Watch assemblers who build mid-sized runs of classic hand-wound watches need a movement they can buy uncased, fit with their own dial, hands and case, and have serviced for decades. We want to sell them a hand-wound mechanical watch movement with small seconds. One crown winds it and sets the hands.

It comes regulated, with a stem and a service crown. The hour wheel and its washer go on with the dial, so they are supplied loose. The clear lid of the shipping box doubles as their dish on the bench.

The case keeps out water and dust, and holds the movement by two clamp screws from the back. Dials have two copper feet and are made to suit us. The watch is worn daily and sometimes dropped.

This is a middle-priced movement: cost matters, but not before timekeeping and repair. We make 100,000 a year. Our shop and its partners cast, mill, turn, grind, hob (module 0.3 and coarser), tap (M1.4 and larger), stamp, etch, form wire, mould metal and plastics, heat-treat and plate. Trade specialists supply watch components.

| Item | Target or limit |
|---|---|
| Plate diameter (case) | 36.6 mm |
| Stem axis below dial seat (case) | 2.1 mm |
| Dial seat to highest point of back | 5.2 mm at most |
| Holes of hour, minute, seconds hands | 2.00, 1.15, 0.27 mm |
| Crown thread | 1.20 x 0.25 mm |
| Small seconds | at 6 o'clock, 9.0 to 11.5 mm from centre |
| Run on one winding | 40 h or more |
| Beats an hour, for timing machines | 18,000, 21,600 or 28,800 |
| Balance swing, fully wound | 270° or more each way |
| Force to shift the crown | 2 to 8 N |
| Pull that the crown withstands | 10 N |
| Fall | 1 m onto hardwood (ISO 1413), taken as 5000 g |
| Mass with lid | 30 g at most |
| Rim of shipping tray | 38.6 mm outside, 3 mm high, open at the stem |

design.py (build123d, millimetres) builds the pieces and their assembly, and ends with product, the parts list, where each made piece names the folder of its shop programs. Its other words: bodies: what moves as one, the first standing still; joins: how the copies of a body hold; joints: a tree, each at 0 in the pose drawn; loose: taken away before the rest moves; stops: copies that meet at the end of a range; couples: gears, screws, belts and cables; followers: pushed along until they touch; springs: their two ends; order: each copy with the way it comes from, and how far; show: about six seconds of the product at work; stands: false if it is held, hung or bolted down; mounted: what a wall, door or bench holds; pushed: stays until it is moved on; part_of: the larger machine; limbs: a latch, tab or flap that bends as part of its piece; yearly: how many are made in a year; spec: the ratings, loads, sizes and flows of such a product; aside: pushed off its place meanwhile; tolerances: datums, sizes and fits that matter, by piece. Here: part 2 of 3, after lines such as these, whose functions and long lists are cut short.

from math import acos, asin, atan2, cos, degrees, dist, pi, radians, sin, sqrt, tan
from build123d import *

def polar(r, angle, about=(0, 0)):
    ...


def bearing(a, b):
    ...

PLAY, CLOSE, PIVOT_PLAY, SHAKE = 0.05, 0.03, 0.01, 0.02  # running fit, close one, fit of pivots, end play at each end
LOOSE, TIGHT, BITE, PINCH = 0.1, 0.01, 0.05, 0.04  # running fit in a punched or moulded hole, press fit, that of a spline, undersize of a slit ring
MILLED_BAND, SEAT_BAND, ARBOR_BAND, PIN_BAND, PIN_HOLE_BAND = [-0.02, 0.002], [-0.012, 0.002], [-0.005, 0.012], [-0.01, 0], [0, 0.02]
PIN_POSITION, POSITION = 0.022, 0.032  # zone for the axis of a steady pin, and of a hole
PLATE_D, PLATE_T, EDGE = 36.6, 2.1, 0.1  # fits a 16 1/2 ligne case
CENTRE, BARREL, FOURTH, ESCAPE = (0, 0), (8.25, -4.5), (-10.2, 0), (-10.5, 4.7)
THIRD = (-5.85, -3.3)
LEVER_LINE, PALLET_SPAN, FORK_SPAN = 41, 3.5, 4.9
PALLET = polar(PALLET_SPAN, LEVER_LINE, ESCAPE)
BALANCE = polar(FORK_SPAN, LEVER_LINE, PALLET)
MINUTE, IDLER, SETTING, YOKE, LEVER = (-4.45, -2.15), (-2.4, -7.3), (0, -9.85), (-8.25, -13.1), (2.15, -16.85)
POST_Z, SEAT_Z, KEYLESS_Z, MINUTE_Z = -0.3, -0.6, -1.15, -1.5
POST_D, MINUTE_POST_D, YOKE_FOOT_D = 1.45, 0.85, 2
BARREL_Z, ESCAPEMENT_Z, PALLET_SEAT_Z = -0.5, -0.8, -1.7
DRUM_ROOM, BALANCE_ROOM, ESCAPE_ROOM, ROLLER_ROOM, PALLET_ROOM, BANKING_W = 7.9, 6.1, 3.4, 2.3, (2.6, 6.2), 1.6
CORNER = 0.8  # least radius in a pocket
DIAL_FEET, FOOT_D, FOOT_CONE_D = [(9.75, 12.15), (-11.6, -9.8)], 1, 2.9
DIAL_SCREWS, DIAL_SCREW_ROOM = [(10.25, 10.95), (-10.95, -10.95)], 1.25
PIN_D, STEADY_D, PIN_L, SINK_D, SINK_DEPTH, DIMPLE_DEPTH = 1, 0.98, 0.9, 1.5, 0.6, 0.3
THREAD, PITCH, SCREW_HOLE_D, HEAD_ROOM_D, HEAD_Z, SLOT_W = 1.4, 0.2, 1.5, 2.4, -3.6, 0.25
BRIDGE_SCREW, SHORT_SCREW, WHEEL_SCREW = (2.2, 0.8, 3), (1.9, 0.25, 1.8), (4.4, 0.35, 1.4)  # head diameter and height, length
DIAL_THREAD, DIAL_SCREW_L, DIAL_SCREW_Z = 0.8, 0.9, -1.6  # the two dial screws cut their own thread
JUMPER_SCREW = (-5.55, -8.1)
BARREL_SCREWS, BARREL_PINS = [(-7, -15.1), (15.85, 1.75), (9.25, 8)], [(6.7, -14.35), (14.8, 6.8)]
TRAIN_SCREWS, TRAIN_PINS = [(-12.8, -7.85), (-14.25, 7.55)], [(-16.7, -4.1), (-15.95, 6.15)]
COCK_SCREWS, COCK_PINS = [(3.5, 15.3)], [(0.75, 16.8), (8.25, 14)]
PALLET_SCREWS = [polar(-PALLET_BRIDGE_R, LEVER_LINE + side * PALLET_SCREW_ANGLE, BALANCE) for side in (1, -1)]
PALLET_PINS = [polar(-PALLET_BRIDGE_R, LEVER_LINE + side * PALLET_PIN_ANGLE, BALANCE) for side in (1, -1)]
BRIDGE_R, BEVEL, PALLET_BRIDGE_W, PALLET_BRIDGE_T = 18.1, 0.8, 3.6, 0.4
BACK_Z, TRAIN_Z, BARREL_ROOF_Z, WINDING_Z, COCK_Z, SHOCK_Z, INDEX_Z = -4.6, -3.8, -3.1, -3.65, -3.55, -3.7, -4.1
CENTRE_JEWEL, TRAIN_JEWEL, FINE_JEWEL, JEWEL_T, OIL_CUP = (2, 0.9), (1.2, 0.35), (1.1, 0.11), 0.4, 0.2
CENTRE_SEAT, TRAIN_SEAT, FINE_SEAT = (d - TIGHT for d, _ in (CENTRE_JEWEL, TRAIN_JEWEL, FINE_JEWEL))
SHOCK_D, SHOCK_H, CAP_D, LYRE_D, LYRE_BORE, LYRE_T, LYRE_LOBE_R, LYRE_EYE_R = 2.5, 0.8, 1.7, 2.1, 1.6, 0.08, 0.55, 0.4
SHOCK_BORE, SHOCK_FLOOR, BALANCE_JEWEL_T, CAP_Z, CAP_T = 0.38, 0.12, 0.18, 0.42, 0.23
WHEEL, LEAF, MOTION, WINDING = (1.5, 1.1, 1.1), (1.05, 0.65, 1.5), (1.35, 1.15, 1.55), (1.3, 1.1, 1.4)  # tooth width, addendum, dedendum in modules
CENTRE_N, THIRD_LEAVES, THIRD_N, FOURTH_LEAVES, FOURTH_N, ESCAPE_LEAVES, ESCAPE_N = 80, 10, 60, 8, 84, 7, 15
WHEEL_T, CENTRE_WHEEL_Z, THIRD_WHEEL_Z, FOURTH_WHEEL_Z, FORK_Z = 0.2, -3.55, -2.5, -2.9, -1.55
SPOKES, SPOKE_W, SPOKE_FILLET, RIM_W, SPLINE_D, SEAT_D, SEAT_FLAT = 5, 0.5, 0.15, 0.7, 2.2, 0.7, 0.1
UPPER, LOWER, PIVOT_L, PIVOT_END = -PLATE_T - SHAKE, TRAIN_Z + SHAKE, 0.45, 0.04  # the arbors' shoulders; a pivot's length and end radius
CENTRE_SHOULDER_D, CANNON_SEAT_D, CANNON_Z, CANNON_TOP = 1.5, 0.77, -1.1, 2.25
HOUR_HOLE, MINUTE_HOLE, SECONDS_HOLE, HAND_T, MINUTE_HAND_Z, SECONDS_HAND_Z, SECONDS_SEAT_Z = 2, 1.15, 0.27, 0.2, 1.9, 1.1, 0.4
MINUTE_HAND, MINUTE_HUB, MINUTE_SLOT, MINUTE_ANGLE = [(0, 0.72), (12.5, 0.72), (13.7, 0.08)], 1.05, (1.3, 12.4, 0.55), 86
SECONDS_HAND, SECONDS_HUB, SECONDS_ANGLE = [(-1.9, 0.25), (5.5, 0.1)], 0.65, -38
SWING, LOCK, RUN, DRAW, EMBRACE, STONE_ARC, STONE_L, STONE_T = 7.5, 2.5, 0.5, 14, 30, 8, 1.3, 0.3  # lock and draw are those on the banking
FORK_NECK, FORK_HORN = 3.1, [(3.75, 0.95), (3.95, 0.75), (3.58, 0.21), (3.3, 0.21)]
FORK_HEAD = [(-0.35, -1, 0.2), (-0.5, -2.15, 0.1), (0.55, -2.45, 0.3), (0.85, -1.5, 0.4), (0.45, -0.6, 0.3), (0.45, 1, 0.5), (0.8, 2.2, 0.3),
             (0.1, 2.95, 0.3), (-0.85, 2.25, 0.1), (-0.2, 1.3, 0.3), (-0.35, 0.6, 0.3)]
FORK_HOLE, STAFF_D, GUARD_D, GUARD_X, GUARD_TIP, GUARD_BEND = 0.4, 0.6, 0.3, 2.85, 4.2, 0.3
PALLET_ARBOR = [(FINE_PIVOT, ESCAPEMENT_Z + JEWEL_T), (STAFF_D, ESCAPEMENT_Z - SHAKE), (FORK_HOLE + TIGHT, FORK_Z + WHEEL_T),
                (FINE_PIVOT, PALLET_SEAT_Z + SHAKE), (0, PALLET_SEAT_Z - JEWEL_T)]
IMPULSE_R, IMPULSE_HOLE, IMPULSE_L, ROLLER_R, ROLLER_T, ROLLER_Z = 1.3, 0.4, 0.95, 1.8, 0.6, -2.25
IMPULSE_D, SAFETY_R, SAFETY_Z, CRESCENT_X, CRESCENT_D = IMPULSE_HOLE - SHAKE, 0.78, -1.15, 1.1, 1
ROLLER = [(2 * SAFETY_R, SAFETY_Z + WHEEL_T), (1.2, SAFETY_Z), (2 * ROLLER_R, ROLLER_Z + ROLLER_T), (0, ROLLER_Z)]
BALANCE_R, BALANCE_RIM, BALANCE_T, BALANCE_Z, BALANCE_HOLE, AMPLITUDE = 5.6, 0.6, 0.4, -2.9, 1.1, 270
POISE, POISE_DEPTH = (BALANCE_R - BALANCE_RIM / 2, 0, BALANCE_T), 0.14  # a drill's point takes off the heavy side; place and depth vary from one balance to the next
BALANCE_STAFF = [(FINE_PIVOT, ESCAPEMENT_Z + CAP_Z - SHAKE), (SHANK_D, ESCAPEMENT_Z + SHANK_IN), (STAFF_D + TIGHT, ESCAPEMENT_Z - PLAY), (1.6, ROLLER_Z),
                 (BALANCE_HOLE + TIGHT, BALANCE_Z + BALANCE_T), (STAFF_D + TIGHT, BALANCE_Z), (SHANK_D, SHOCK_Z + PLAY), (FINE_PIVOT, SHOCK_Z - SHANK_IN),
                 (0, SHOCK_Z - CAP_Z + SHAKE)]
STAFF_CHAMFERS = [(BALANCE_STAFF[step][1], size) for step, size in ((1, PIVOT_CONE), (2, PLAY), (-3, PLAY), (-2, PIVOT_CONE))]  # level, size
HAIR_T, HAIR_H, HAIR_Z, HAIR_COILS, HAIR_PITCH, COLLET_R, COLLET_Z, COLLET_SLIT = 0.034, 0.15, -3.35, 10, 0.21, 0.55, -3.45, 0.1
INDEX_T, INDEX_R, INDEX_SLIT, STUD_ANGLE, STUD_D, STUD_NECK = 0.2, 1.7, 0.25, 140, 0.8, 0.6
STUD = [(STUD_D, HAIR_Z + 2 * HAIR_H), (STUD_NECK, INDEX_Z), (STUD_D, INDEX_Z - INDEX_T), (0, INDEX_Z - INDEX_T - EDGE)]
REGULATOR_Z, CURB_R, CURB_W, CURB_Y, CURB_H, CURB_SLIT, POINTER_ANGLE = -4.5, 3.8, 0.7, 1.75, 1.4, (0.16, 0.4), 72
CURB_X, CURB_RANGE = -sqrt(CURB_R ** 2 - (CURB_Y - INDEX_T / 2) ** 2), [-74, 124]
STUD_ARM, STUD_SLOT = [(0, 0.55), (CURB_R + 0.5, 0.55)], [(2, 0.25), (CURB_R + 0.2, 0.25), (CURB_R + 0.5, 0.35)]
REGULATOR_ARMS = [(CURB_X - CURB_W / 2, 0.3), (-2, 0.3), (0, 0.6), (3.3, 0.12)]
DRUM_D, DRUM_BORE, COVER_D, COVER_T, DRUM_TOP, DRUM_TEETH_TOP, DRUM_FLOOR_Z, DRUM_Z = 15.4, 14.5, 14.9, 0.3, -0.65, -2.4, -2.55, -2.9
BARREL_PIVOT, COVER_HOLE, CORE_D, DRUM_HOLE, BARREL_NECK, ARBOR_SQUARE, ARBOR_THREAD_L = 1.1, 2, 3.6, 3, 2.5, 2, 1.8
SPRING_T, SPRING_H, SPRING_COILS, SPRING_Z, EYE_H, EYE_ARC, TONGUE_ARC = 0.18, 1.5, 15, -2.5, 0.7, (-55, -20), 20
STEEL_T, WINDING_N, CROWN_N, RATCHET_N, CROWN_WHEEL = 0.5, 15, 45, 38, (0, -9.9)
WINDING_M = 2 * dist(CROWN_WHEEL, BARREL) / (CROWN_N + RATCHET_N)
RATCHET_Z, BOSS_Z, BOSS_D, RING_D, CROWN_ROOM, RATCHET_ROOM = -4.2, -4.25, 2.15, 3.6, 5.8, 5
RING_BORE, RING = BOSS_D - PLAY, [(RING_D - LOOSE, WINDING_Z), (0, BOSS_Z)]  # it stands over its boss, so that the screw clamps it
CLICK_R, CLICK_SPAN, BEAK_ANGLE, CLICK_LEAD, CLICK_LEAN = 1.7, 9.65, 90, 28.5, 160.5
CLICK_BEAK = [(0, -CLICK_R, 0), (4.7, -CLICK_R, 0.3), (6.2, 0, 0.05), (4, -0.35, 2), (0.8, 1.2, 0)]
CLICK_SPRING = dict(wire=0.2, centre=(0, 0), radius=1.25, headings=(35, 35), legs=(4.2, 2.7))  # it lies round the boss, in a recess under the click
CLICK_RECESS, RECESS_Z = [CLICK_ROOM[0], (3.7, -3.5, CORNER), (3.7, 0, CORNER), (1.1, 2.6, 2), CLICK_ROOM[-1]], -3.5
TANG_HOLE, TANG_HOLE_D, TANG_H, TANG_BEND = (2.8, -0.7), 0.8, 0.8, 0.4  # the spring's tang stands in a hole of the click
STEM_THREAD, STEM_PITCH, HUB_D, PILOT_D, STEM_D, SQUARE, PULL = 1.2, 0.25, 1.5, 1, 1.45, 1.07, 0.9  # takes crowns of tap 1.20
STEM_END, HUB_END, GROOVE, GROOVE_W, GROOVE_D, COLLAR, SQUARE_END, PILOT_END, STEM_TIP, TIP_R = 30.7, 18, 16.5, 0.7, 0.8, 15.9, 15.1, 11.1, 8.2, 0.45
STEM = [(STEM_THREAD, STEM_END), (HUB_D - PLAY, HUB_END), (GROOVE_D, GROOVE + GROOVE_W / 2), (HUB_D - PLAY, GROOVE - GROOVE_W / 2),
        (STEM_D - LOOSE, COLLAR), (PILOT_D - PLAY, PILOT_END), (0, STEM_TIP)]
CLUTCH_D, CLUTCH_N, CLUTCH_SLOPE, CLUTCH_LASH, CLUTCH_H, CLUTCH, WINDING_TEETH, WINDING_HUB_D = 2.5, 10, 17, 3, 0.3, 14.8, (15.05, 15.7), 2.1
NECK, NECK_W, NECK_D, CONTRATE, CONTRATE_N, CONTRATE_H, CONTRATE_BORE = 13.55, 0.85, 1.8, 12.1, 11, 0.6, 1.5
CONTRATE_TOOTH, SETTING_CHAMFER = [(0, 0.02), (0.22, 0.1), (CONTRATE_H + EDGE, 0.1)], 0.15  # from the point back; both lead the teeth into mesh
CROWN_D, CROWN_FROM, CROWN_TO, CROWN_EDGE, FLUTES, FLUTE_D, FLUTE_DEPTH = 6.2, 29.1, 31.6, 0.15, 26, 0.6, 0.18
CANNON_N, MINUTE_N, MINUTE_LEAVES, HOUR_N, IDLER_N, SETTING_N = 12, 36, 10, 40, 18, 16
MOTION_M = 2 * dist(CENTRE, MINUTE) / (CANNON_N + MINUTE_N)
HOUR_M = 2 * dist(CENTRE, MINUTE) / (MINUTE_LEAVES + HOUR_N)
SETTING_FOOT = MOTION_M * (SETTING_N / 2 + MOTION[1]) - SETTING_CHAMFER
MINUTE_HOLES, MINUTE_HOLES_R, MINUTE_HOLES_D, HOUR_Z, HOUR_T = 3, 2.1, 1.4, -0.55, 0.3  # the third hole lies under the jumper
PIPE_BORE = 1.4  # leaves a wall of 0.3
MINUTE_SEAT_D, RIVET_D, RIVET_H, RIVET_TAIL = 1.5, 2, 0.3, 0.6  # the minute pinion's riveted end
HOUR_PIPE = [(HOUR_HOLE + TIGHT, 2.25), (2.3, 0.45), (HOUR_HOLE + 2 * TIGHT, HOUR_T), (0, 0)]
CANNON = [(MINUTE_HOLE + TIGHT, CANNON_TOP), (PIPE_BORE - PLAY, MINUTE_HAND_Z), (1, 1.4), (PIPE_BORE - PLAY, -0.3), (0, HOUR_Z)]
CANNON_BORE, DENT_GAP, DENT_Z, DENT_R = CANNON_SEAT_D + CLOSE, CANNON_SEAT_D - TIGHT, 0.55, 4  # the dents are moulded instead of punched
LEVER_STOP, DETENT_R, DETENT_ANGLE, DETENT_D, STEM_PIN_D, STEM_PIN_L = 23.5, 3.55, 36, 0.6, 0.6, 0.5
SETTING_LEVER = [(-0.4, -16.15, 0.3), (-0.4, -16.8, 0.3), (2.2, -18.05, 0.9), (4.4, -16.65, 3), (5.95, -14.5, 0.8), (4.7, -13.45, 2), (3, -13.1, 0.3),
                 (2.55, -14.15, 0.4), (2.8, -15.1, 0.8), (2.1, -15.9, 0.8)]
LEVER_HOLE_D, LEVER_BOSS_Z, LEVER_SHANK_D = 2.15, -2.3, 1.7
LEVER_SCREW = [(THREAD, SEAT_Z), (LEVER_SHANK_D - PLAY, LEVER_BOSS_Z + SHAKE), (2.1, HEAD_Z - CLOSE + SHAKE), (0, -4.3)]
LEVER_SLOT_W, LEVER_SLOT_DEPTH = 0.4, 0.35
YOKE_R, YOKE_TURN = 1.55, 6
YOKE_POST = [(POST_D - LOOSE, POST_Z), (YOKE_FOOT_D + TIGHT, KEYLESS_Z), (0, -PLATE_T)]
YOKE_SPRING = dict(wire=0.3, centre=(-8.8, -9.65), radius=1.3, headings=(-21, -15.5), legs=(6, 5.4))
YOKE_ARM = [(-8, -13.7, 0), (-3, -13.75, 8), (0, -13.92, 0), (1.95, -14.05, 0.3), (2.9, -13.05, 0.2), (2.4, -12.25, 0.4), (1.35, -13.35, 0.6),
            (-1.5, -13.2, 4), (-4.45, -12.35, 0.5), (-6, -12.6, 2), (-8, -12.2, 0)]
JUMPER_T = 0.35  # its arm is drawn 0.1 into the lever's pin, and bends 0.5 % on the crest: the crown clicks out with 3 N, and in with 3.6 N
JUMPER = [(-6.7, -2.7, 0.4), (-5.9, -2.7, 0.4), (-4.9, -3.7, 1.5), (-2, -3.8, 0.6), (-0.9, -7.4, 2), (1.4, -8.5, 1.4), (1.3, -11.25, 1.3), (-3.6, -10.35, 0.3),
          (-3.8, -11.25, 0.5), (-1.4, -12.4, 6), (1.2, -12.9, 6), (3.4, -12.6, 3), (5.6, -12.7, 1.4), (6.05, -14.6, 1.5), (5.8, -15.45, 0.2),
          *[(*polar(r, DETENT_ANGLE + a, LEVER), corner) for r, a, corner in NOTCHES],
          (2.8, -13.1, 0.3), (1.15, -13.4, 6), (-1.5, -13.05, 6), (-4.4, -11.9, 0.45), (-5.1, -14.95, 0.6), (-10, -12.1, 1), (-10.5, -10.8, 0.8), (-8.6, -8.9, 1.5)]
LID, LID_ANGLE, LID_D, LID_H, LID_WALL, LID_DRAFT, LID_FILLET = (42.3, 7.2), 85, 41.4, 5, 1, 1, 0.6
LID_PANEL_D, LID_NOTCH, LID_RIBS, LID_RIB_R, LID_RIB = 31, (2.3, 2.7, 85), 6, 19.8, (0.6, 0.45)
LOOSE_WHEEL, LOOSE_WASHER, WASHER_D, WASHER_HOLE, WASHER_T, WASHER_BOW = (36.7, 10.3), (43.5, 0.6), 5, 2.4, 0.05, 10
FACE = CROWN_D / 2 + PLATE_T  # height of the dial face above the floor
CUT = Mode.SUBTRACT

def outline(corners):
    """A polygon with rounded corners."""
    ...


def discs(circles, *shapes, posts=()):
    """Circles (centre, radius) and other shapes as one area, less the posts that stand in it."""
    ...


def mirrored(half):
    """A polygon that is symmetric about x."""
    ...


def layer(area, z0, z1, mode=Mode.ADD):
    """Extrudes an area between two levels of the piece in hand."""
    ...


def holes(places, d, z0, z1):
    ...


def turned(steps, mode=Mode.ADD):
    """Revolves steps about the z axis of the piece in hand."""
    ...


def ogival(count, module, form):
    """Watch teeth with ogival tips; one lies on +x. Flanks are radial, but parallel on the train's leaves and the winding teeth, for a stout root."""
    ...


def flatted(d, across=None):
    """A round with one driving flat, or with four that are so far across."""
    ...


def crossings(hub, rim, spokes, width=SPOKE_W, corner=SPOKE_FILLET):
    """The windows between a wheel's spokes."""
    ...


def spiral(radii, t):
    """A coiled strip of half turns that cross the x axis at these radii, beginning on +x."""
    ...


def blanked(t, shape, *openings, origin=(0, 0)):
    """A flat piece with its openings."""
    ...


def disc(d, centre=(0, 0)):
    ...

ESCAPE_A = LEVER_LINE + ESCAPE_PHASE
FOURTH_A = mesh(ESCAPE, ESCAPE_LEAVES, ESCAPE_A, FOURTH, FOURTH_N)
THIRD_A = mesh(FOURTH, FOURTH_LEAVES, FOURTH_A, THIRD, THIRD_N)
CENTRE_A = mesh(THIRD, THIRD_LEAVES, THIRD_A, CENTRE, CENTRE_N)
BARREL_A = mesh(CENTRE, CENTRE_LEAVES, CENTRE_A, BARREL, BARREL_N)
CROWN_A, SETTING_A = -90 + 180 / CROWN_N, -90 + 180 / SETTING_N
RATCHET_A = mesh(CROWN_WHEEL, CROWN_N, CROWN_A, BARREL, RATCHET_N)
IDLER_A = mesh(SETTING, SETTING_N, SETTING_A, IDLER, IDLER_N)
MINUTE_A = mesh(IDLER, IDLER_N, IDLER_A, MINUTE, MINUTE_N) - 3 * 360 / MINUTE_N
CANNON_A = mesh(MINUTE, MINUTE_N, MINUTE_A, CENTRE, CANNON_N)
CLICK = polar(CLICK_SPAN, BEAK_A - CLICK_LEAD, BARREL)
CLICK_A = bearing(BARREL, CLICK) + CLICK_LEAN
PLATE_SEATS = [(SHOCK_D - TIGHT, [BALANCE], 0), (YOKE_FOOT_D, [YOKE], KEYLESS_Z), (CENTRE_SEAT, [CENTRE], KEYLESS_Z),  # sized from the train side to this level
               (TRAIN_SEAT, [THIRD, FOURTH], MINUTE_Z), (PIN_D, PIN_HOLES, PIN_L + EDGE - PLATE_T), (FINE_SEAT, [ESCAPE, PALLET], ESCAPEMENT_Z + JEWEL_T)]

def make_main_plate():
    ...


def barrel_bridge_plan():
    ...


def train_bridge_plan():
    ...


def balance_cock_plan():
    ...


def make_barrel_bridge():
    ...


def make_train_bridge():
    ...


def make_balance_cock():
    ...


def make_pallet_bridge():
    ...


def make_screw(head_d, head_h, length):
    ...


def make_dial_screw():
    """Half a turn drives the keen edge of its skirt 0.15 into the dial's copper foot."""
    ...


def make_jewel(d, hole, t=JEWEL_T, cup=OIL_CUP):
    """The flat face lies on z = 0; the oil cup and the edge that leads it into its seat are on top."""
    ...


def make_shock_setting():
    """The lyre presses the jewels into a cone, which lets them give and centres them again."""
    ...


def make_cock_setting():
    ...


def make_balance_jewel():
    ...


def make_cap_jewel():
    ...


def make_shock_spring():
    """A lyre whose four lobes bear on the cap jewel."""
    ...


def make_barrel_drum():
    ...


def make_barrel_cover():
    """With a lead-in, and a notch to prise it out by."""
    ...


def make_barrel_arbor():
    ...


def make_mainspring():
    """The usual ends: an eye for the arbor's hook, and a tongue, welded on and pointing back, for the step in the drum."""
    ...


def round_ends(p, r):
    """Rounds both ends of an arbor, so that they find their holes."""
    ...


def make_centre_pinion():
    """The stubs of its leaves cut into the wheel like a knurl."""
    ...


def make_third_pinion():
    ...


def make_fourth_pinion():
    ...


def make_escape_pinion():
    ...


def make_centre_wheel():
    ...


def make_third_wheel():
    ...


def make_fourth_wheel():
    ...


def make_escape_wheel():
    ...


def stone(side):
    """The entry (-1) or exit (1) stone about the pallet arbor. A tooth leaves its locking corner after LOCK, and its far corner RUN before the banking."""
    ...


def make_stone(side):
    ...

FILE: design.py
def make_pallet_fork():
    """Its shank is just so wide that it meets the bankings at SWING."""
    bank = FORK_SPAN - sqrt(ROLLER_ROOM ** 2 - BANKING_W ** 2 / 4)
    half = BANKING_W / 2 * cos(radians(SWING)) - bank * sin(radians(SWING))
    shape = discs([], outline(FORK_HEAD), mirrored([(0, half), (FORK_NECK, half), *FORK_HORN]))
    slots = [offset(stone(side), SHAKE, kind=Kind.INTERSECTION) for side in (-1, 1)]
    return blanked(WHEEL_T, shape, *slots, disc(FORK_HOLE), disc(GUARD_D - TIGHT, (GUARD_X, 0)))

def make_guard_pin():
    with BuildPart() as p:
        with BuildLine(Plane.XZ):
            FilletPolyline((0, 0), (0, WHEEL_T + GUARD_BEND), (GUARD_TIP - GUARD_X, WHEEL_T + GUARD_BEND), radius=GUARD_BEND)
        with BuildSketch():
            Circle(GUARD_D / 2)
        sweep()
    return p.part


def arbor(steps, bore=0):
    with BuildPart() as p:
        turned(steps)
        if bore:
            holes([CENTRE], bore, steps[0][1], steps[-1][1])
    return p.part


def make_pallet_arbor():
    """The fork is pressed up to its shoulder."""
    with BuildPart() as p:
        turned(PALLET_ARBOR)
        round_ends(p, PIVOT_END)
    return p.part


def make_balance_staff():
    """Conical pivots with rounded ends, and a lead-in on the seats of roller and collet."""
    with BuildPart() as p:
        turned(BALANCE_STAFF)
        round_ends(p, PIVOT_END)
        for z, size in STAFF_CHAMFERS:
            chamfer(p.edges().filter_by_position(Axis.Z, z, z).sort_by(SortBy.LENGTH)[-1], size)
    return p.part

def balance_windows():
    return crossings(hub=1.1, rim=BALANCE_R - BALANCE_RIM, spokes=3, corner=CORNER)


def make_balance_wheel():
    with BuildPart() as p:
        add(blanked(BALANCE_T, disc(2 * BALANCE_R), balance_windows(), disc(BALANCE_HOLE)))
        with Locations(POISE):
            Cone(0, POISE_DEPTH * tan(radians(59)), POISE_DEPTH, align=(Align.CENTER, Align.CENTER, Align.MAX), mode=CUT)
    return p.part


def make_double_roller():
    """One piece, so that the crescent stands in line with the impulse pin. It is pressed up to the staff's hub."""
    with BuildPart() as p:
        add(arbor(ROLLER, STAFF_D))
        holes([(-IMPULSE_R, 0)], IMPULSE_HOLE, ROLLER_Z, ROLLER_Z + ROLLER_T)
        holes([(-CRESCENT_X, 0)], CRESCENT_D, SAFETY_Z, SAFETY_Z + WHEEL_T)
    return p.part


def make_impulse_pin():
    return blanked(IMPULSE_L, disc(IMPULSE_D))


def slit_ring(r, bore, slit, *arms):
    """A ring that springs onto a round."""
    with BuildSketch() as s:
        add(discs([(CENTRE, r)], *arms))
        Circle(bore / 2, mode=CUT)
        Rectangle(slit, 2 * r, align=(Align.CENTER, Align.MIN), mode=CUT)
    return s.sketch


def make_hairspring():
    """With its collet. The last half turn is concentric, for the regulator."""
    with BuildPart() as p:
        layer(spiral([COLLET_R - HAIR_T + HAIR_PITCH * k / 2 for k in range(2 * HAIR_COILS + 1)] + [CURB_R, CURB_R], HAIR_T), HAIR_Z, HAIR_Z + HAIR_H)
        layer(slit_ring(COLLET_R, STAFF_D, COLLET_SLIT), BALANCE_Z, COLLET_Z)
        holes([(CURB_R, 0)], STUD_D - SHAKE, BALANCE_Z, INDEX_Z)
    return p.part


def make_stud():
    return arbor(STUD)


def make_stud_carrier():
    """Its arm is a spring fork, into which the stud's neck snaps from the end."""
    ring = slit_ring(INDEX_R, SHOCK_D - PINCH, INDEX_SLIT, mirrored(STUD_ARM))
    return blanked(INDEX_T, ring, mirrored(STUD_SLOT), disc(STUD_NECK - PINCH, (CURB_R, 0)))


def regulator_ring():
    return slit_ring(INDEX_R, SHOCK_D - PINCH, INDEX_SLIT, mirrored(REGULATOR_ARMS))


def make_regulator():
    """The hairspring passes aslant through the slit of the upturned curb, with 0.02 of play; the pointer lies over the cock."""
    inside = CURB_Y - INDEX_T
    with BuildPart() as p:
        layer(regulator_ring(), 0, INDEX_T)
        with BuildSketch(Plane.YZ.offset(CURB_X)):
            add(outline([(0, 0, 0), (CURB_Y, 0, 2 * INDEX_T), (CURB_Y, CURB_H, 0), (inside, CURB_H, 0), (inside, INDEX_T, INDEX_T), (0, INDEX_T, 0)]))
        extrude(amount=CURB_W / 2, both=True)
        with Locations((CURB_X, CURB_Y, CURB_H)):
            Box(CURB_SLIT[0], CURB_Y, 2 * CURB_SLIT[1], mode=CUT)
    return p.part


def make_stem():
    with BuildPart() as p:
        turned(STEM)
        fillet(p.edges().sort_by(Axis.Z)[0], TIP_R)
        holes([CENTRE], HUB_D, PILOT_END, SQUARE_END)
        layer(flatted(STEM_D - LOOSE, SQUARE - LOOSE), PILOT_END, SQUARE_END)
    return p.part


def make_crown():
    with BuildPart() as p:
        turned([(CROWN_D, CROWN_TO), (0, CROWN_FROM)])
        chamfer(p.edges().filter_by(GeomType.CIRCLE), CROWN_EDGE)
        holes([polar((CROWN_D + FLUTE_D) / 2 - FLUTE_DEPTH, 360 * (k + 0.5) / FLUTES - 90) for k in range(FLUTES)], FLUTE_D, CROWN_FROM, CROWN_TO)
        holes([CENTRE], STEM_THREAD, CROWN_FROM, STEM_END)
    return p.part


def clutch(way):
    """Saw teeth on the end face that looks along z this way. They drive when the crown turns clockwise, and ride over when it turns back."""
    with BuildPart() as tooth:
        layer(outline([(0, 0, 0), (*polar(CLUTCH_D, -180 / CLUTCH_N), 0), (*polar(CLUTCH_D, 180 / CLUTCH_N), 0)]), -1, 1)
        split(bisect_by=Plane.XY.rotated((-CLUTCH_SLOPE, 0, 0)), keep=Keep.TOP if way > 0 else Keep.BOTTOM)
    return [tooth.part.moved(Pos(0, 0, CLUTCH - way * SHAKE) * Rot(Z=360 * k / CLUTCH_N + way * CLUTCH_LASH / 2)) for k in range(CLUTCH_N)]


def make_winding_pinion():
    with BuildPart() as p:
        turned([(WINDING_HUB_D, COLLAR - SHAKE), (CLUTCH_D, WINDING_TEETH[0]), (0, CLUTCH - CLUTCH_H)])
        add(clutch(-1), mode=CUT)
        layer(ogival(WINDING_N, WINDING_M, WINDING).rotate(Axis.Z, -90), *WINDING_TEETH)
        holes([CENTRE], STEM_D, NECK, COLLAR)
    return p.part


def make_sliding_pinion():
    with BuildPart() as p:
        turned([(CLUTCH_D, CLUTCH + CLUTCH_H), (NECK_D, NECK + NECK_W / 2), (CLUTCH_D, NECK - NECK_W / 2), (0, CONTRATE + CONTRATE_H)])
        add(clutch(1), mode=CUT)
        with BuildSketch(*[Plane.YZ.rotated((0, 0, 90 + 360 * k / CONTRATE_N)).offset(CONTRATE_BORE / 2) for k in range(CONTRATE_N)]):
            with Locations((0, CONTRATE)):
                add(mirrored(CONTRATE_TOOTH), rotation=90)
        extrude(amount=(CLUTCH_D - CONTRATE_BORE) / 2 - 0.01)
        layer(flatted(STEM_D, SQUARE), CONTRATE, COLLAR, CUT)
    return p.part


def make_crown_wheel():
    return blanked(STEEL_T, ogival(CROWN_N, WINDING_M, WINDING), disc(RING_D))


def make_crown_wheel_ring():
    return arbor(RING, RING_BORE)


def make_ratchet_wheel():
    return blanked(STEEL_T, ogival(RATCHET_N, WINDING_M, WINDING), flatted(BARREL_NECK, ARBOR_SQUARE + PLAY))


def make_click():
    return blanked(STEEL_T, discs([(CENTRE, CLICK_R)], outline(CLICK_BEAK)), disc(BOSS_D), disc(TANG_HOLE_D, TANG_HOLE))


def hairpin_path(wire, centre, radius, headings, legs):
    """Tip of the first leg, start, middle and end of the bend, and tip of the second."""
    a, b = polar(radius, headings[0] + 90, centre), polar(radius, headings[1] - 90, centre)
    return [(*p, wire / 2) for p in (polar(legs[0], headings[0], a), a, polar(-radius, headings[0], centre), b, polar(legs[1], headings[1], b))]


def hairpin(spring, tang=0):
    points = hairpin_path(**{**spring, "centre": (0, 0)})
    with BuildPart() as p:
        with BuildLine():
            leg = Line(*points[:2])
            ThreePointArc(*points[1:4])
            if tang:
                FilletPolyline(*points[3:], Vector(points[-1]) + (0, 0, tang), radius=TANG_BEND)
            else:
                Line(*points[3:])
        with BuildSketch(Plane(leg @ 0, z_dir=leg % 0)):
            Circle(spring["wire"] / 2)
        sweep()
    return p.part


def make_click_spring():
    return hairpin(CLICK_SPRING, TANG_H)


def make_yoke_spring():
    return hairpin(YOKE_SPRING)


def make_setting_lever(tapped=True):
    """One pin lies in the stem's groove, the other in the jumper's notches; the nose lifts the yoke, and the blade stays under the jumper."""
    with BuildPart() as p:
        layer(outline(SETTING_LEVER), 0, STEEL_T)
        layer(disc(STEM_PIN_D, (0, -GROOVE)), 0, -STEM_PIN_L)
        layer(disc(DETENT_D, polar(DETENT_R, DETENT_ANGLE, LEVER)), STEEL_T, POST_Z - KEYLESS_Z)
        layer(disc(LEVER_HOLE_D - PLAY, LEVER), 0, LEVER_BOSS_Z - KEYLESS_Z)
        if tapped:
            holes([LEVER], THREAD, LEVER_BOSS_Z - KEYLESS_Z, STEEL_T)
    return p.part.translate((-LEVER[0], -LEVER[1], 0), transform=True)


def make_setting_lever_screw():
    with BuildPart() as p:
        turned(LEVER_SCREW)
        with Locations((0, 0, LEVER_SCREW[-1][1])):
            Box(HEAD_ROOM_D, LEVER_SLOT_W, 2 * LEVER_SLOT_DEPTH, mode=CUT)
    return p.part


def make_yoke():
    return blanked(STEEL_T, discs([(YOKE, YOKE_R)], outline(YOKE_ARM)), disc(POST_D, YOKE), origin=YOKE)


def make_yoke_post():
    return arbor(YOKE_POST)


def make_jumper():
    return blanked(JUMPER_T, outline(JUMPER), disc(SCREW_HOLE_D, JUMPER_SCREW), *[disc(POST_D - PLAY, c) for c in (IDLER, SETTING, YOKE)], origin=JUMPER_SCREW)


def make_setting_wheel(chamfered=True):
    with BuildPart() as p:
        add(blanked(STEEL_T, ogival(SETTING_N, MOTION_M, MOTION), disc(POST_D)))
        if chamfered:
            Cone(SETTING_FOOT, SETTING_FOOT + STEEL_T, STEEL_T, align=(Align.CENTER, Align.CENTER, Align.MIN), mode=Mode.INTERSECT)
    return p.part


def make_intermediate_wheel():
    return blanked(STEEL_T, ogival(IDLER_N, MOTION_M, MOTION), disc(POST_D))


def make_minute_wheel():
    lightening = [disc(MINUTE_HOLES_D, polar(MINUTE_HOLES_R, 360 * k / MINUTE_HOLES)) for k in range(MINUTE_HOLES)]
    return blanked(STEEL_T, ogival(MINUTE_N, MOTION_M, MOTION), flatted(MINUTE_SEAT_D), *lightening)


def make_minute_pinion(riveted=True):
    """Its seat has a flat, and is riveted under the wheel."""
    with BuildPart() as p:
        layer(ogival(MINUTE_LEAVES, HOUR_M, MOTION), KEYLESS_Z + STEEL_T, HOUR_Z + HOUR_T + PLAY)
        layer(flatted(MINUTE_SEAT_D + TIGHT), KEYLESS_Z + STEEL_T, KEYLESS_Z if riveted else KEYLESS_Z - RIVET_TAIL)
        if riveted:
            layer(disc(RIVET_D), KEYLESS_Z, KEYLESS_Z - RIVET_H)
        holes([CENTRE], MINUTE_POST_D, 0, -PLATE_T)
    return p.part


def make_cannon_pinion(steps=CANNON):
    """The arbor's head spreads two dents in the thin neck by 0.01, about what the steel springs back from. Behind it they grip by 0.007,
    with 1.5 N mm: that drives the hands, and slips when they are set. A punch on the neck adjusts the grip."""
    with BuildPart() as p:
        turned(steps)
        layer(ogival(CANNON_N, MOTION_M, MOTION), HOUR_Z, CANNON_Z)
        with BuildPart(mode=CUT):
            turned([(CANNON_BORE, CANNON_TOP), (0, CANNON_Z)])
            with Locations(*[(0, side * (DENT_GAP / 2 + DENT_R), DENT_Z) for side in (-1, 1)]):
                Cylinder(DENT_R, CANNON_BORE, rotation=(0, 90, 0), mode=CUT)
    return p.part


def make_hour_wheel():
    return blanked(HOUR_T, ogival(HOUR_N, HOUR_M, MOTION), disc(HOUR_HOLE))


def make_hour_pipe():
    """Pressed in to its shoulder, and flush below, to clear the minute wheel."""
    return arbor(HOUR_PIPE, PIPE_BORE)


def make_minute_hand():
    start, end, width = MINUTE_SLOT
    return blanked(HAND_T, discs([(CENTRE, MINUTE_HUB)], mirrored(MINUTE_HAND)), mirrored([(start, width / 2), (end, width / 2)]), disc(MINUTE_HOLE))


def make_seconds_hand():
    return blanked(HAND_T, discs([(CENTRE, SECONDS_HUB)], mirrored(SECONDS_HAND)), disc(SECONDS_HOLE))


def make_dial_washer():
    with BuildPart() as p:
        with BuildSketch(Plane.XZ), Locations((0, WASHER_BOW + WASHER_T)):
            Circle(WASHER_BOW + WASHER_T)
            Circle(WASHER_BOW, mode=CUT)
        extrude(amount=WASHER_D, both=True)
        layer(discs([(CENTRE, WASHER_D / 2)], posts=[(CENTRE, WASHER_HOLE / 2)]), -1, 1, Mode.INTERSECT)
    return p.part


def lid_shell():
    r, lean = LID_D / 2, LID_H * tan(radians(LID_DRAFT))
    with BuildPart() as p:
        with BuildSketch(Plane.XZ):
            add(outline([(0, 0, 0), (r - lean, 0, LID_FILLET), (r, LID_H, 0), (r - LID_WALL, LID_H, 0), (r - LID_WALL - lean, LID_WALL + EDGE, LID_FILLET),
                         (LID_PANEL_D / 2 + EDGE, LID_WALL + EDGE, 0), (LID_PANEL_D / 2, LID_WALL, 0), (0, LID_WALL, 0)]))
        revolve()
    return p.part


def make_box_lid():
    with BuildPart() as p:
        add(lid_shell())
        with Locations((0, 0, LID_WALL)), PolarLocations(LID_RIB_R, LID_RIBS, 180 / LID_RIBS):
            Cone(*LID_RIB, LID_H - LID_WALL, align=(Align.CENTER, Align.CENTER, Align.MIN))
        with BuildSketch(Plane.YZ), Locations((0, LID_H)):
            Trapezoid(*LID_NOTCH, rotation=180, align=(Align.CENTER, Align.MIN))
        extrude(amount=LID_D, mode=CUT)
    return p.part


def spot(xy, z=0):
    return [xy[0], xy[1], FACE + z]


def at(xy, z=0, angle=0, flip=False):
    return Location(spot(xy, z), (180 * flip, 0, angle))


if __name__ == "__main__":
    on_stem = Location(spot(CENTRE, -PLATE_T), (90, 0, 0))
    shocks = [at(BALANCE, ESCAPEMENT_Z, 90), at(BALANCE, SHOCK_Z, flip=True)]

    centre_jewel, train_jewel, fine_jewel = (make_jewel(*sizes) for sizes in (CENTRE_JEWEL, TRAIN_JEWEL, FINE_JEWEL))
    bridge_screw, short_screw, wheel_screw = (make_screw(*sizes) for sizes in (BRIDGE_SCREW, SHORT_SCREW, WHEEL_SCREW))
    assembly = Compound(children=[
        at(CENTRE) * make_main_plate(),  # Main plate-1
        at(CENTRE) * make_barrel_bridge(),  # Barrel bridge-1
        at(CENTRE) * make_train_bridge(),  # Train bridge-1
        at(CENTRE) * make_balance_cock(),  # Balance cock-1
        at(BALANCE, PALLET_SEAT_Z - PALLET_BRIDGE_T) * make_pallet_bridge(),  # Pallet bridge-1
        *[at(c, HEAD_Z, flip=True) * bridge_screw for c in BARREL_SCREWS + TRAIN_SCREWS + COCK_SCREWS],  # Bridge screw
        *[at(c, PALLET_SEAT_Z - PALLET_BRIDGE_T, flip=True) * short_screw for c in PALLET_SCREWS],  # Short screw
        at(JUMPER_SCREW, SEAT_Z + JUMPER_T, 80) * short_screw,  # Short screw-3
        *[at(c, z, flip=True) * wheel_screw for c, z in ((CLICK, BOSS_Z), (BARREL, RATCHET_Z))],  # Wheel screw
        at(CROWN_WHEEL, BOSS_Z, flip=True) * wheel_screw,  # Crown wheel screw-1
        *[at(c, DIAL_SCREW_Z, -bearing(c, foot), flip=True) * make_dial_screw() for c, foot in zip(DIAL_SCREWS, DIAL_FEET)],  # Dial screw
        *[place * centre_jewel for place in (at(CENTRE, -PLATE_T), at(CENTRE, TRAIN_Z, flip=True))],  # Centre jewel
        *[at(c, -PLATE_T) * train_jewel for c in (THIRD, FOURTH)],  # Train jewel
        *[at(c, TRAIN_Z, flip=True) * train_jewel for c in (THIRD, FOURTH)],  # Train jewel
        *[at(c, ESCAPEMENT_Z) * fine_jewel for c in (ESCAPE, PALLET)],  # Escapement jewel
        *[at(c, z, flip=True) * fine_jewel for c, z in ((ESCAPE, TRAIN_Z), (PALLET, PALLET_SEAT_Z))],  # Escapement jewel
        shocks[0] * make_shock_setting(),  # Shock setting-1
        shocks[1] * make_cock_setting(),  # Cock setting-1
        *[place * Pos(0, 0, CAP_Z) * Rot(X=180) * make_balance_jewel() for place in shocks],  # Balance jewel
        *[place * Pos(0, 0, CAP_Z) * make_cap_jewel() for place in shocks],  # Cap jewel
        *[place * Pos(0, 0, CAP_Z + CAP_T) * make_shock_spring() for place in shocks],  # Shock spring
        at(BARREL, 0, BARREL_A) * make_barrel_drum(),  # Barrel drum-1
        at(BARREL, DRUM_TOP - COVER_T) * make_barrel_cover(),  # Barrel cover-1
        at(BARREL, 0, RATCHET_A) * make_barrel_arbor(),  # Barrel arbor-1
        at(BARREL, SPRING_Z, RATCHET_A) * make_mainspring(),  # Mainspring-1
        at(CENTRE, 0, CENTRE_A) * make_centre_pinion(),  # Centre pinion-1
        at(CENTRE, CENTRE_WHEEL_Z, CENTRE_A) * make_centre_wheel(),  # Centre wheel-1
        at(THIRD, 0, THIRD_A) * make_third_pinion(),  # Third pinion-1
        at(THIRD, THIRD_WHEEL_Z, THIRD_A) * make_third_wheel(),  # Third wheel-1
        at(FOURTH, 0, FOURTH_A) * make_fourth_pinion(),  # Fourth pinion-1
        at(FOURTH, FOURTH_WHEEL_Z, FOURTH_A) * make_fourth_wheel(),  # Fourth wheel-1
        at(ESCAPE, 0, ESCAPE_A) * make_escape_pinion(),  # Escape pinion-1
        at(ESCAPE, FORK_Z, ESCAPE_A) * make_escape_wheel(),  # Escape wheel-1
        at(PALLET) * make_pallet_arbor(),  # Pallet arbor-1
        at(PALLET, FORK_Z, LEVER_LINE) * make_pallet_fork(),  # Pallet fork-1
        at(PALLET, FORK_Z - PLAY, LEVER_LINE) * make_stone(-1),  # Entry stone-1
        at(PALLET, FORK_Z - PLAY, LEVER_LINE) * make_stone(1),  # Exit stone-1
        at(polar(GUARD_X, LEVER_LINE, PALLET), FORK_Z, LEVER_LINE) * make_guard_pin(),  # Guard pin-1
        at(BALANCE) * make_balance_staff(),  # Balance staff-1
        at(BALANCE, BALANCE_Z, LEVER_LINE) * make_balance_wheel(),  # Balance wheel-1
        at(BALANCE, 0, LEVER_LINE) * make_double_roller(),  # Double roller-1
        at(polar(-IMPULSE_R, LEVER_LINE, BALANCE), ROLLER_Z) * make_impulse_pin(),  # Impulse pin-1
        at(BALANCE, 0, STUD_ANGLE) * make_hairspring(),  # Hairspring-1
        at(polar(CURB_R, STUD_ANGLE, BALANCE)) * make_stud(),  # Stud-1
        at(BALANCE, INDEX_Z - INDEX_T, STUD_ANGLE) * make_stud_carrier(),  # Stud carrier-1
        at(BALANCE, REGULATOR_Z, POINTER_ANGLE) * make_regulator(),  # Regulator-1
        at(BARREL, RATCHET_Z, RATCHET_A) * make_ratchet_wheel(),  # Ratchet wheel-1
        at(CROWN_WHEEL, RATCHET_Z, CROWN_A) * make_crown_wheel(),  # Crown wheel-1
        at(CROWN_WHEEL) * make_crown_wheel_ring(),  # Crown wheel ring-1
        at(CLICK, RATCHET_Z, CLICK_A) * make_click(),  # Click-1
        at(CLICK, RECESS_Z, -CLICK_A, flip=True) * make_click_spring(),  # Click spring-1
        on_stem * make_stem(),  # Stem-1
        on_stem * make_crown(),  # Crown-1
        on_stem * make_winding_pinion(),  # Winding pinion-1
        on_stem * make_sliding_pinion(),  # Sliding pinion-1
        at(LEVER, KEYLESS_Z + SHAKE) * make_setting_lever(),  # Setting lever-1
        at(LEVER) * make_setting_lever_screw(),  # Setting lever screw-1
        at(YOKE) * make_yoke_post(),  # Yoke post-1
        at(YOKE, KEYLESS_Z + SHAKE) * make_yoke(),  # Yoke-1
        at(YOKE_SPRING["centre"], KEYLESS_Z) * make_yoke_spring(),  # Yoke spring-1
        at(SETTING, KEYLESS_Z + SHAKE, SETTING_A) * make_setting_wheel(),  # Setting wheel-1
        at(IDLER, KEYLESS_Z + SHAKE, IDLER_A) * make_intermediate_wheel(),  # Intermediate wheel-1
        at(MINUTE, KEYLESS_Z + SHAKE, MINUTE_A) * make_minute_wheel(),  # Minute wheel-1
        at(MINUTE, SHAKE, MINUTE_A) * make_minute_pinion(),  # Minute pinion-1
        at(JUMPER_SCREW, SEAT_Z) * make_jumper(),  # Jumper-1
        at(CENTRE, 0, CANNON_A) * make_cannon_pinion(),  # Cannon pinion-1
        at(CENTRE, MINUTE_HAND_Z, MINUTE_ANGLE) * make_minute_hand(),  # Minute hand-1
        at(FOURTH, SECONDS_HAND_Z, SECONDS_ANGLE) * make_seconds_hand(),  # Seconds hand-1
        Location((*LID, 0), (0, 0, LID_ANGLE)) * make_box_lid(),  # Box lid-1
        Location((*LOOSE_WHEEL, LID_WALL)) * make_hour_wheel(),  # Hour wheel-1
        Location((*LOOSE_WHEEL, LID_WALL)) * make_hour_pipe(),  # Hour pipe-1
        Location((*LOOSE_WASHER, LID_WALL), (0, 0, 60)) * make_dial_washer(),  # Dial washer-1
    ])

MADE = [("brass C360", "nickel", "Main plate, Barrel bridge, Train bridge, Balance cock, Barrel drum, Barrel cover, Hour pipe"),
        ("brass C360", "brass", "Double roller"),
        ("brass C260", "nickel", "Pallet bridge, Minute wheel, Hour wheel"),
        ("brass C260", "brass", "Centre wheel, Third wheel, Fourth wheel, Balance wheel, Guard pin, Dial washer"),
        ("brass C260", "gold", "Minute hand, Seconds hand"),
        ("nickel silver", "nickel silver", "Pallet fork, Regulator"),
        ("steel C45", "steel", "Barrel arbor, Centre pinion, Pallet arbor, Balance staff, Crown wheel ring, Stem, Setting lever screw, Yoke post, "
                               "Ratchet wheel, Crown wheel, Setting wheel, Intermediate wheel"),
        ("spring steel", "steel", "Click, Yoke, Jumper, Stud carrier"),
        ("stainless steel 420", "stainless steel", "Third pinion, Fourth pinion, Escape pinion, Winding pinion, Sliding pinion, Cannon pinion, Setting lever"),
        ("stainless steel 316", "stainless steel", "Minute pinion"),
        ("stainless spring steel 301", "stainless steel", "Escape wheel, Yoke spring, Click spring"),
        ("PS", "clear", "Box lid")]
PIECES = {name: {"folder": name.lower().replace(" ", "_"), "material": material, "finish": finish}
          for material, finish, names in MADE for name in names.split(", ")}
# Winding turns the crown wheel anticlockwise under its screw, which is therefore left-handed
for name, (head_d, _, length), hand in (("Bridge screw", BRIDGE_SCREW, ""), ("Short screw", SHORT_SCREW, ""), ("Wheel screw", WHEEL_SCREW, ""),
                                        ("Crown wheel screw", WHEEL_SCREW, ", left-hand")):
    PIECES[name] = {"bought": f"slotted watch screw M{THREAD} x {PITCH} x {length}, head {head_d}{hand}", "material": "steel", "finish": "steel",
                    "threads": [{"male": True, "d": THREAD, "pitch": PITCH, "from": [0, 0, 0], "to": [0, 0, -length]}]}
SHOCK, RUBY = f"jewelled shock setting {SHOCK_D}", "#7a1230 plastic"
HAIRSPRING = "hairspring with collet and stud, graded to its balance for 3 Hz"
for name, sold_as, material, finish in [
        ("Centre jewel", "ruby hole jewel 200/90", "ruby", RUBY), ("Train jewel", "ruby hole jewel 120/35", "ruby", RUBY),
        ("Escapement jewel", "ruby hole jewel 110/11", "ruby", RUBY), ("Entry stone", "ruby entry pallet stone", "ruby", RUBY),
        ("Exit stone", "ruby exit pallet stone", "ruby", RUBY), ("Impulse pin", f"ruby impulse pin {IMPULSE_D:g}", "ruby", RUBY),
        ("Shock setting", SHOCK, "steel", "steel"), ("Cock setting", SHOCK, "steel", "steel"), ("Balance jewel", SHOCK, "ruby", RUBY),
        ("Cap jewel", SHOCK, "ruby", RUBY), ("Shock spring", SHOCK, "steel", "gold"),
        ("Mainspring", "watch mainspring 1.5 x 0.18 x 420 with eye and tongue", "spring steel", "steel"),
        ("Dial screw", f"thread-cutting dial screw M{DIAL_THREAD} x {PITCH} with cut-away skirt", "steel", "steel"),
        ("Hairspring", HAIRSPRING, "spring steel", "steel"), ("Stud", HAIRSPRING, "steel", "steel"),
        ("Crown", "fluted watch crown 6.2 x 2.5, tap 1.20", "stainless steel 316", "stainless steel")]:
    PIECES[name] = {"bought": sold_as, "material": material, "finish": finish}
PIECES["Crown"]["threads"] = [{"male": False, "d": STEM_THREAD, "pitch": STEM_PITCH, "from": [0, 0, CROWN_FROM], "to": [0, 0, STEM_END]}]  # locks on the stem's end
PIECES["Dial screw"]["threads"] = [{"male": True, "d": DIAL_THREAD, "pitch": -PITCH, "from": [0, 0, 0], "to": [0, 0, -DIAL_SCREW_L]}]
PIECES["Stem"]["threads"] = [{"male": True, "d": STEM_THREAD, "pitch": STEM_PITCH, "from": [0, 0, HUB_END], "to": [0, 0, STEM_END]}]
PIECES["Setting lever"]["threads"] = [{"male": False, "d": THREAD, "pitch": PITCH, "from": [0, 0, LEVER_BOSS_Z - KEYLESS_Z], "to": [0, 0, STEEL_T]}]
PIECES["Setting lever screw"]["threads"] = [{"male": True, "d": THREAD, "pitch": PITCH, "from": [0, 0, LEVER_SCREW[0][1]], "to": [0, 0, LEVER_SCREW[1][1]]}]
for name in ("Yoke spring", "Click spring", "Mainspring", "Hairspring", "Stud carrier"):
    PIECES[name]["flexible"] = True
PIECES["Minute pinion"]["set"] = True


def copies(names):
    return [name if name[-1].isdigit() else name + "-1" for name in names.split(", ")]


def hinge(body, xy, z, on="frame", **more):
    return {"name": body, "type": "hinge", "on": on, "moves": body, "at": spot(xy, z), "axis": [0, 0, 1], **more}


def on_stem_axis(body, out, **more):
    return hinge(body, (0, -out), -PLATE_T, axis=OUTSIDE, **more)


def gears(follows, drive, ratio, between):
    return {"follows": follows, "drive": drive, "ratio": ratio, "between": copies(between)}


def put(way, *steps):
    return [{"put": [step] if step[0] == "@" else copies(step), "from": way, "travel": 14} for step in steps]


def group(name, *steps):
    return {"group": name, "steps": sum(steps, [])}


def tips(copy, place, spring, body):
    path = hairpin_path(**spring)
    return {"copy": copy, "from": ["frame", (place * Pos(path[0])).position], "to": [body, (place * Pos(path[-1])).position]}


def held(d, z, band, places=(CENTRE,), **more):
    return [{"at": [*place, z], "d": d, "size": band, **more} for place in places]


def located(d, places, z):
    """A seat or a steady pin's hole in the plate or a bridge. Those under 2 are milled, the others reamed."""
    return held(d, z, PIN_HOLE_BAND if d == PIN_D else MILLED_BAND if d < 2 else SEAT_BAND, places, position=POSITION)


def steady(pins, z):
    return held(STEADY_D, z, PIN_BAND, pins, position=PIN_POSITION)


def bridge_limits(pins, bores, **_):
    return sum((located(d, places, TRAIN_Z - EDGE) for d, places in bores if d != BARREL_NECK), steady(pins, PIN_L / 2 - PLATE_T))


PALLET_SEAT, *PALLET_PIN_HOLES = [(x - BALANCE[0], y - BALANCE[1]) for x, y in (PALLET, *PALLET_PINS)]

LIMITS = {"Main plate": sum((located(d, places, z - JEWEL_T / 2) for d, places, z in PLATE_SEATS), steady(PALLET_PINS, PALLET_SEAT_Z - EDGE)),
          "Barrel bridge": bridge_limits(**barrel_bridge_plan()), "Train bridge": bridge_limits(**train_bridge_plan()),
          "Balance cock": bridge_limits(**balance_cock_plan()),
          "Pallet bridge": located(PIN_D, PALLET_PIN_HOLES, EDGE) + held(FINE_SEAT, EDGE, SEAT_BAND, [PALLET_SEAT], position=POSITION),
          "Balance wheel": held(BALANCE_HOLE, EDGE, MILLED_BAND), "Double roller": held(STAFF_D, ROLLER_Z + EDGE, SEAT_BAND),
          "Pallet fork": held(FORK_HOLE, EDGE, SEAT_BAND) + held(GUARD_D - TIGHT, EDGE, SEAT_BAND, [(GUARD_X, 0)]),
          "Pallet arbor": held(FORK_HOLE + TIGHT, FORK_Z + EDGE, ARBOR_BAND),
          "Third wheel": held(SEAT_D, EDGE, SEAT_BAND), "Third pinion": held(SEAT_D + TIGHT, THIRD_WHEEL_Z + EDGE, ARBOR_BAND),
          "Escape wheel": held(SEAT_D, EDGE, SEAT_BAND), "Escape pinion": held(SEAT_D + TIGHT, FORK_Z + EDGE, ARBOR_BAND),
          "Fourth wheel": held(SEAT_D, EDGE, SEAT_BAND),
          "Fourth pinion": held(SEAT_D + TIGHT, FOURTH_WHEEL_Z + EDGE, ARBOR_BAND) + held(SECONDS_HOLE + TIGHT, SECONDS_HAND_Z, ARBOR_BAND),
          "Minute hand": held(MINUTE_HOLE, EDGE, SEAT_BAND), "Seconds hand": held(SECONDS_HOLE, EDGE, SEAT_BAND)}
DIAL_SIDE, BACK, OUTSIDE = [0, 0, 1], [0, 0, -1], [0, -1, 0]
# A hardened arbor can't be riveted over its wheel, so the wheels are pressed on, up to a shoulder
JOINS = {"press": {"Main plate": "Centre jewel-1, Train jewel-1, Train jewel-2, Escapement jewel-1, Escapement jewel-2, Shock setting-1, Yoke post",
                   "Barrel bridge": "Centre jewel-2", "Train bridge": "Train jewel-3, Train jewel-4, Escapement jewel-3",
                   "Pallet bridge": "Escapement jewel-4", "Balance cock": "Cock setting", "Barrel drum": "Barrel cover",
                   "Pallet fork": "Pallet arbor, Guard pin", "Balance staff": "Balance wheel, Double roller, Hairspring",
                   "Centre pinion": "Centre wheel", "Third pinion": "Third wheel", "Fourth pinion": "Fourth wheel, Seconds hand",
                   "Escape pinion": "Escape wheel", "Cannon pinion": "Minute hand", "Hour wheel": "Hour pipe"},
         "stake": {"Minute wheel": "Minute pinion"},
         "clamp": {"Stud carrier": "Stud"},
         "glue": {"Pallet fork": "Entry stone, Exit stone", "Double roller": "Impulse pin"},  # shellac: warmed, it lets the stones be set
         "rests": {"Box lid": "Hour wheel, Dial washer"}}
BODIES = {"frame": "Main plate", "lid": "Box lid, Hour wheel, Hour pipe, Dial washer",
          "stem": "Stem, Crown", "clutch": "Sliding pinion", "winding pinion": "Winding pinion", "crown wheel": "Crown wheel",
          "ratchet": "Ratchet wheel, Barrel arbor, Wheel screw-2", "click": "Click", "barrel": "Barrel drum, Barrel cover, Mainspring",
          "centre": "Centre pinion, Centre wheel", "third": "Third pinion, Third wheel", "fourth": "Fourth pinion, Fourth wheel, Seconds hand",
          "escape": "Escape pinion, Escape wheel", "fork": "Pallet fork, Pallet arbor, Entry stone, Exit stone, Guard pin",
          "balance": "Balance staff, Balance wheel, Double roller, Impulse pin, Hairspring", "stud carrier": "Stud carrier, Stud", "regulator": "Regulator",
          "setting lever": "Setting lever, Setting lever screw", "yoke": "Yoke", "setting wheel": "Setting wheel", "intermediate": "Intermediate wheel",
          "minute wheel": "Minute wheel, Minute pinion", "cannon": "Cannon pinion, Minute hand"}
SETTING_THE_TIME = [{}, {"stem.slide": PULL}, *[{"stem.turn": angle} for angle in (-600, -840, -1080)], {"stem.slide": 0}, {}]
product = {
    "name": "Hand-wound watch movement", "yearly": 100000, "pieces": PIECES,
    "part_of": "wristwatch", "stands": False, "mounted": ["Main plate-1"],
    "bodies": {body: copies(names) for body, names in BODIES.items()},
    "joins": [[copy, *copies(holder), how] for how, pairs in JOINS.items() for holder, held in pairs.items() for copy in copies(held)],
    "joints": [
        {"name": "lid", "type": "slide", "on": "frame", "moves": "lid", "at": [*LID, 0], "axis": DIAL_SIDE, "range": [0, 10], "loose": True},
        on_stem_axis("stem", GROOVE, type="turn-slide", range=[0, PULL], holds_by=copies("Jumper, Setting lever")),
        on_stem_axis("clutch", NECK, type="turn-slide", range=[radians(YOKE_TURN) * YOKE[0], 0]),
        on_stem_axis("winding pinion", WINDING_TEETH[0]),
        hinge("crown wheel", CROWN_WHEEL, RATCHET_Z),
        hinge("ratchet", BARREL, RATCHET_Z, holds_by=copies("Click, Ratchet wheel")),  # turns one way, at most 8.4 turns ahead of the barrel
        hinge("click", CLICK, RATCHET_Z, range=[-12, 3.5]),
        hinge("barrel", BARREL, DRUM_TOP),
        *[hinge(body, xy, UPPER) for body, xy in (("centre", CENTRE), ("third", THIRD), ("fourth", FOURTH), ("escape", ESCAPE))],
        hinge("fork", PALLET, FORK_Z, range=[-SWING, SWING]),
        hinge("balance", BALANCE, BALANCE_Z, range=[-335, 335]),  # there the impulse pin knocks on the back of a horn
        hinge("stud carrier", BALANCE, INDEX_Z, range=[-15, 15], holds_by=copies("Stud carrier, Cock setting")),  # evens the beat; it could turn further
        hinge("regulator", BALANCE, REGULATOR_Z, range=CURB_RANGE, holds_by=copies("Regulator, Cock setting")),  # 23 seconds a day for each degree
        hinge("setting lever", LEVER, KEYLESS_Z, range=[0, LEVER_STOP]),
        hinge("yoke", YOKE, KEYLESS_Z, range=[0, YOKE_TURN]),
        *[hinge(body, xy, KEYLESS_Z) for body, xy in (("setting wheel", SETTING), ("intermediate", IDLER), ("minute wheel", MINUTE))],
        hinge("cannon", CENTRE, DENT_Z, on="centre", holds_by=copies("Cannon pinion, Centre pinion"))],
    "stops": [{"joint": "setting lever", "at": LEVER_STOP, "between": copies("Setting lever, Main plate")},
              {"joint": "regulator", "at": CURB_RANGE[0], "between": copies("Regulator, Stud carrier")},
              {"joint": "regulator", "at": CURB_RANGE[1], "between": copies("Regulator, Balance cock")}],
    "followers": [
        {"joint": "fork", "between": copies("Pallet fork, Impulse pin"), "pushed": True},
        {"joint": "escape", "between": copies("Escape wheel, Entry stone, Exit stone"), "toward": 1, "runs_on": 360 / ESCAPE_N},
        {"joint": "setting lever", "between": copies("Setting lever, Stem"), "pushed": True},
        {"joint": "yoke", "between": copies("Yoke, Setting lever"), "toward": -1},
        {"joint": "winding pinion", "between": copies("Winding pinion, Sliding pinion"), "pushed": True},
        {"joint": "setting wheel", "between": copies("Setting wheel, Sliding pinion"), "pushed": True},
        {"joint": "jumper arm", "between": ["jumper arm", "Setting lever-1"], "toward": -1},
        {"joint": "click", "between": copies("Click, Ratchet wheel"), "toward": 1}],
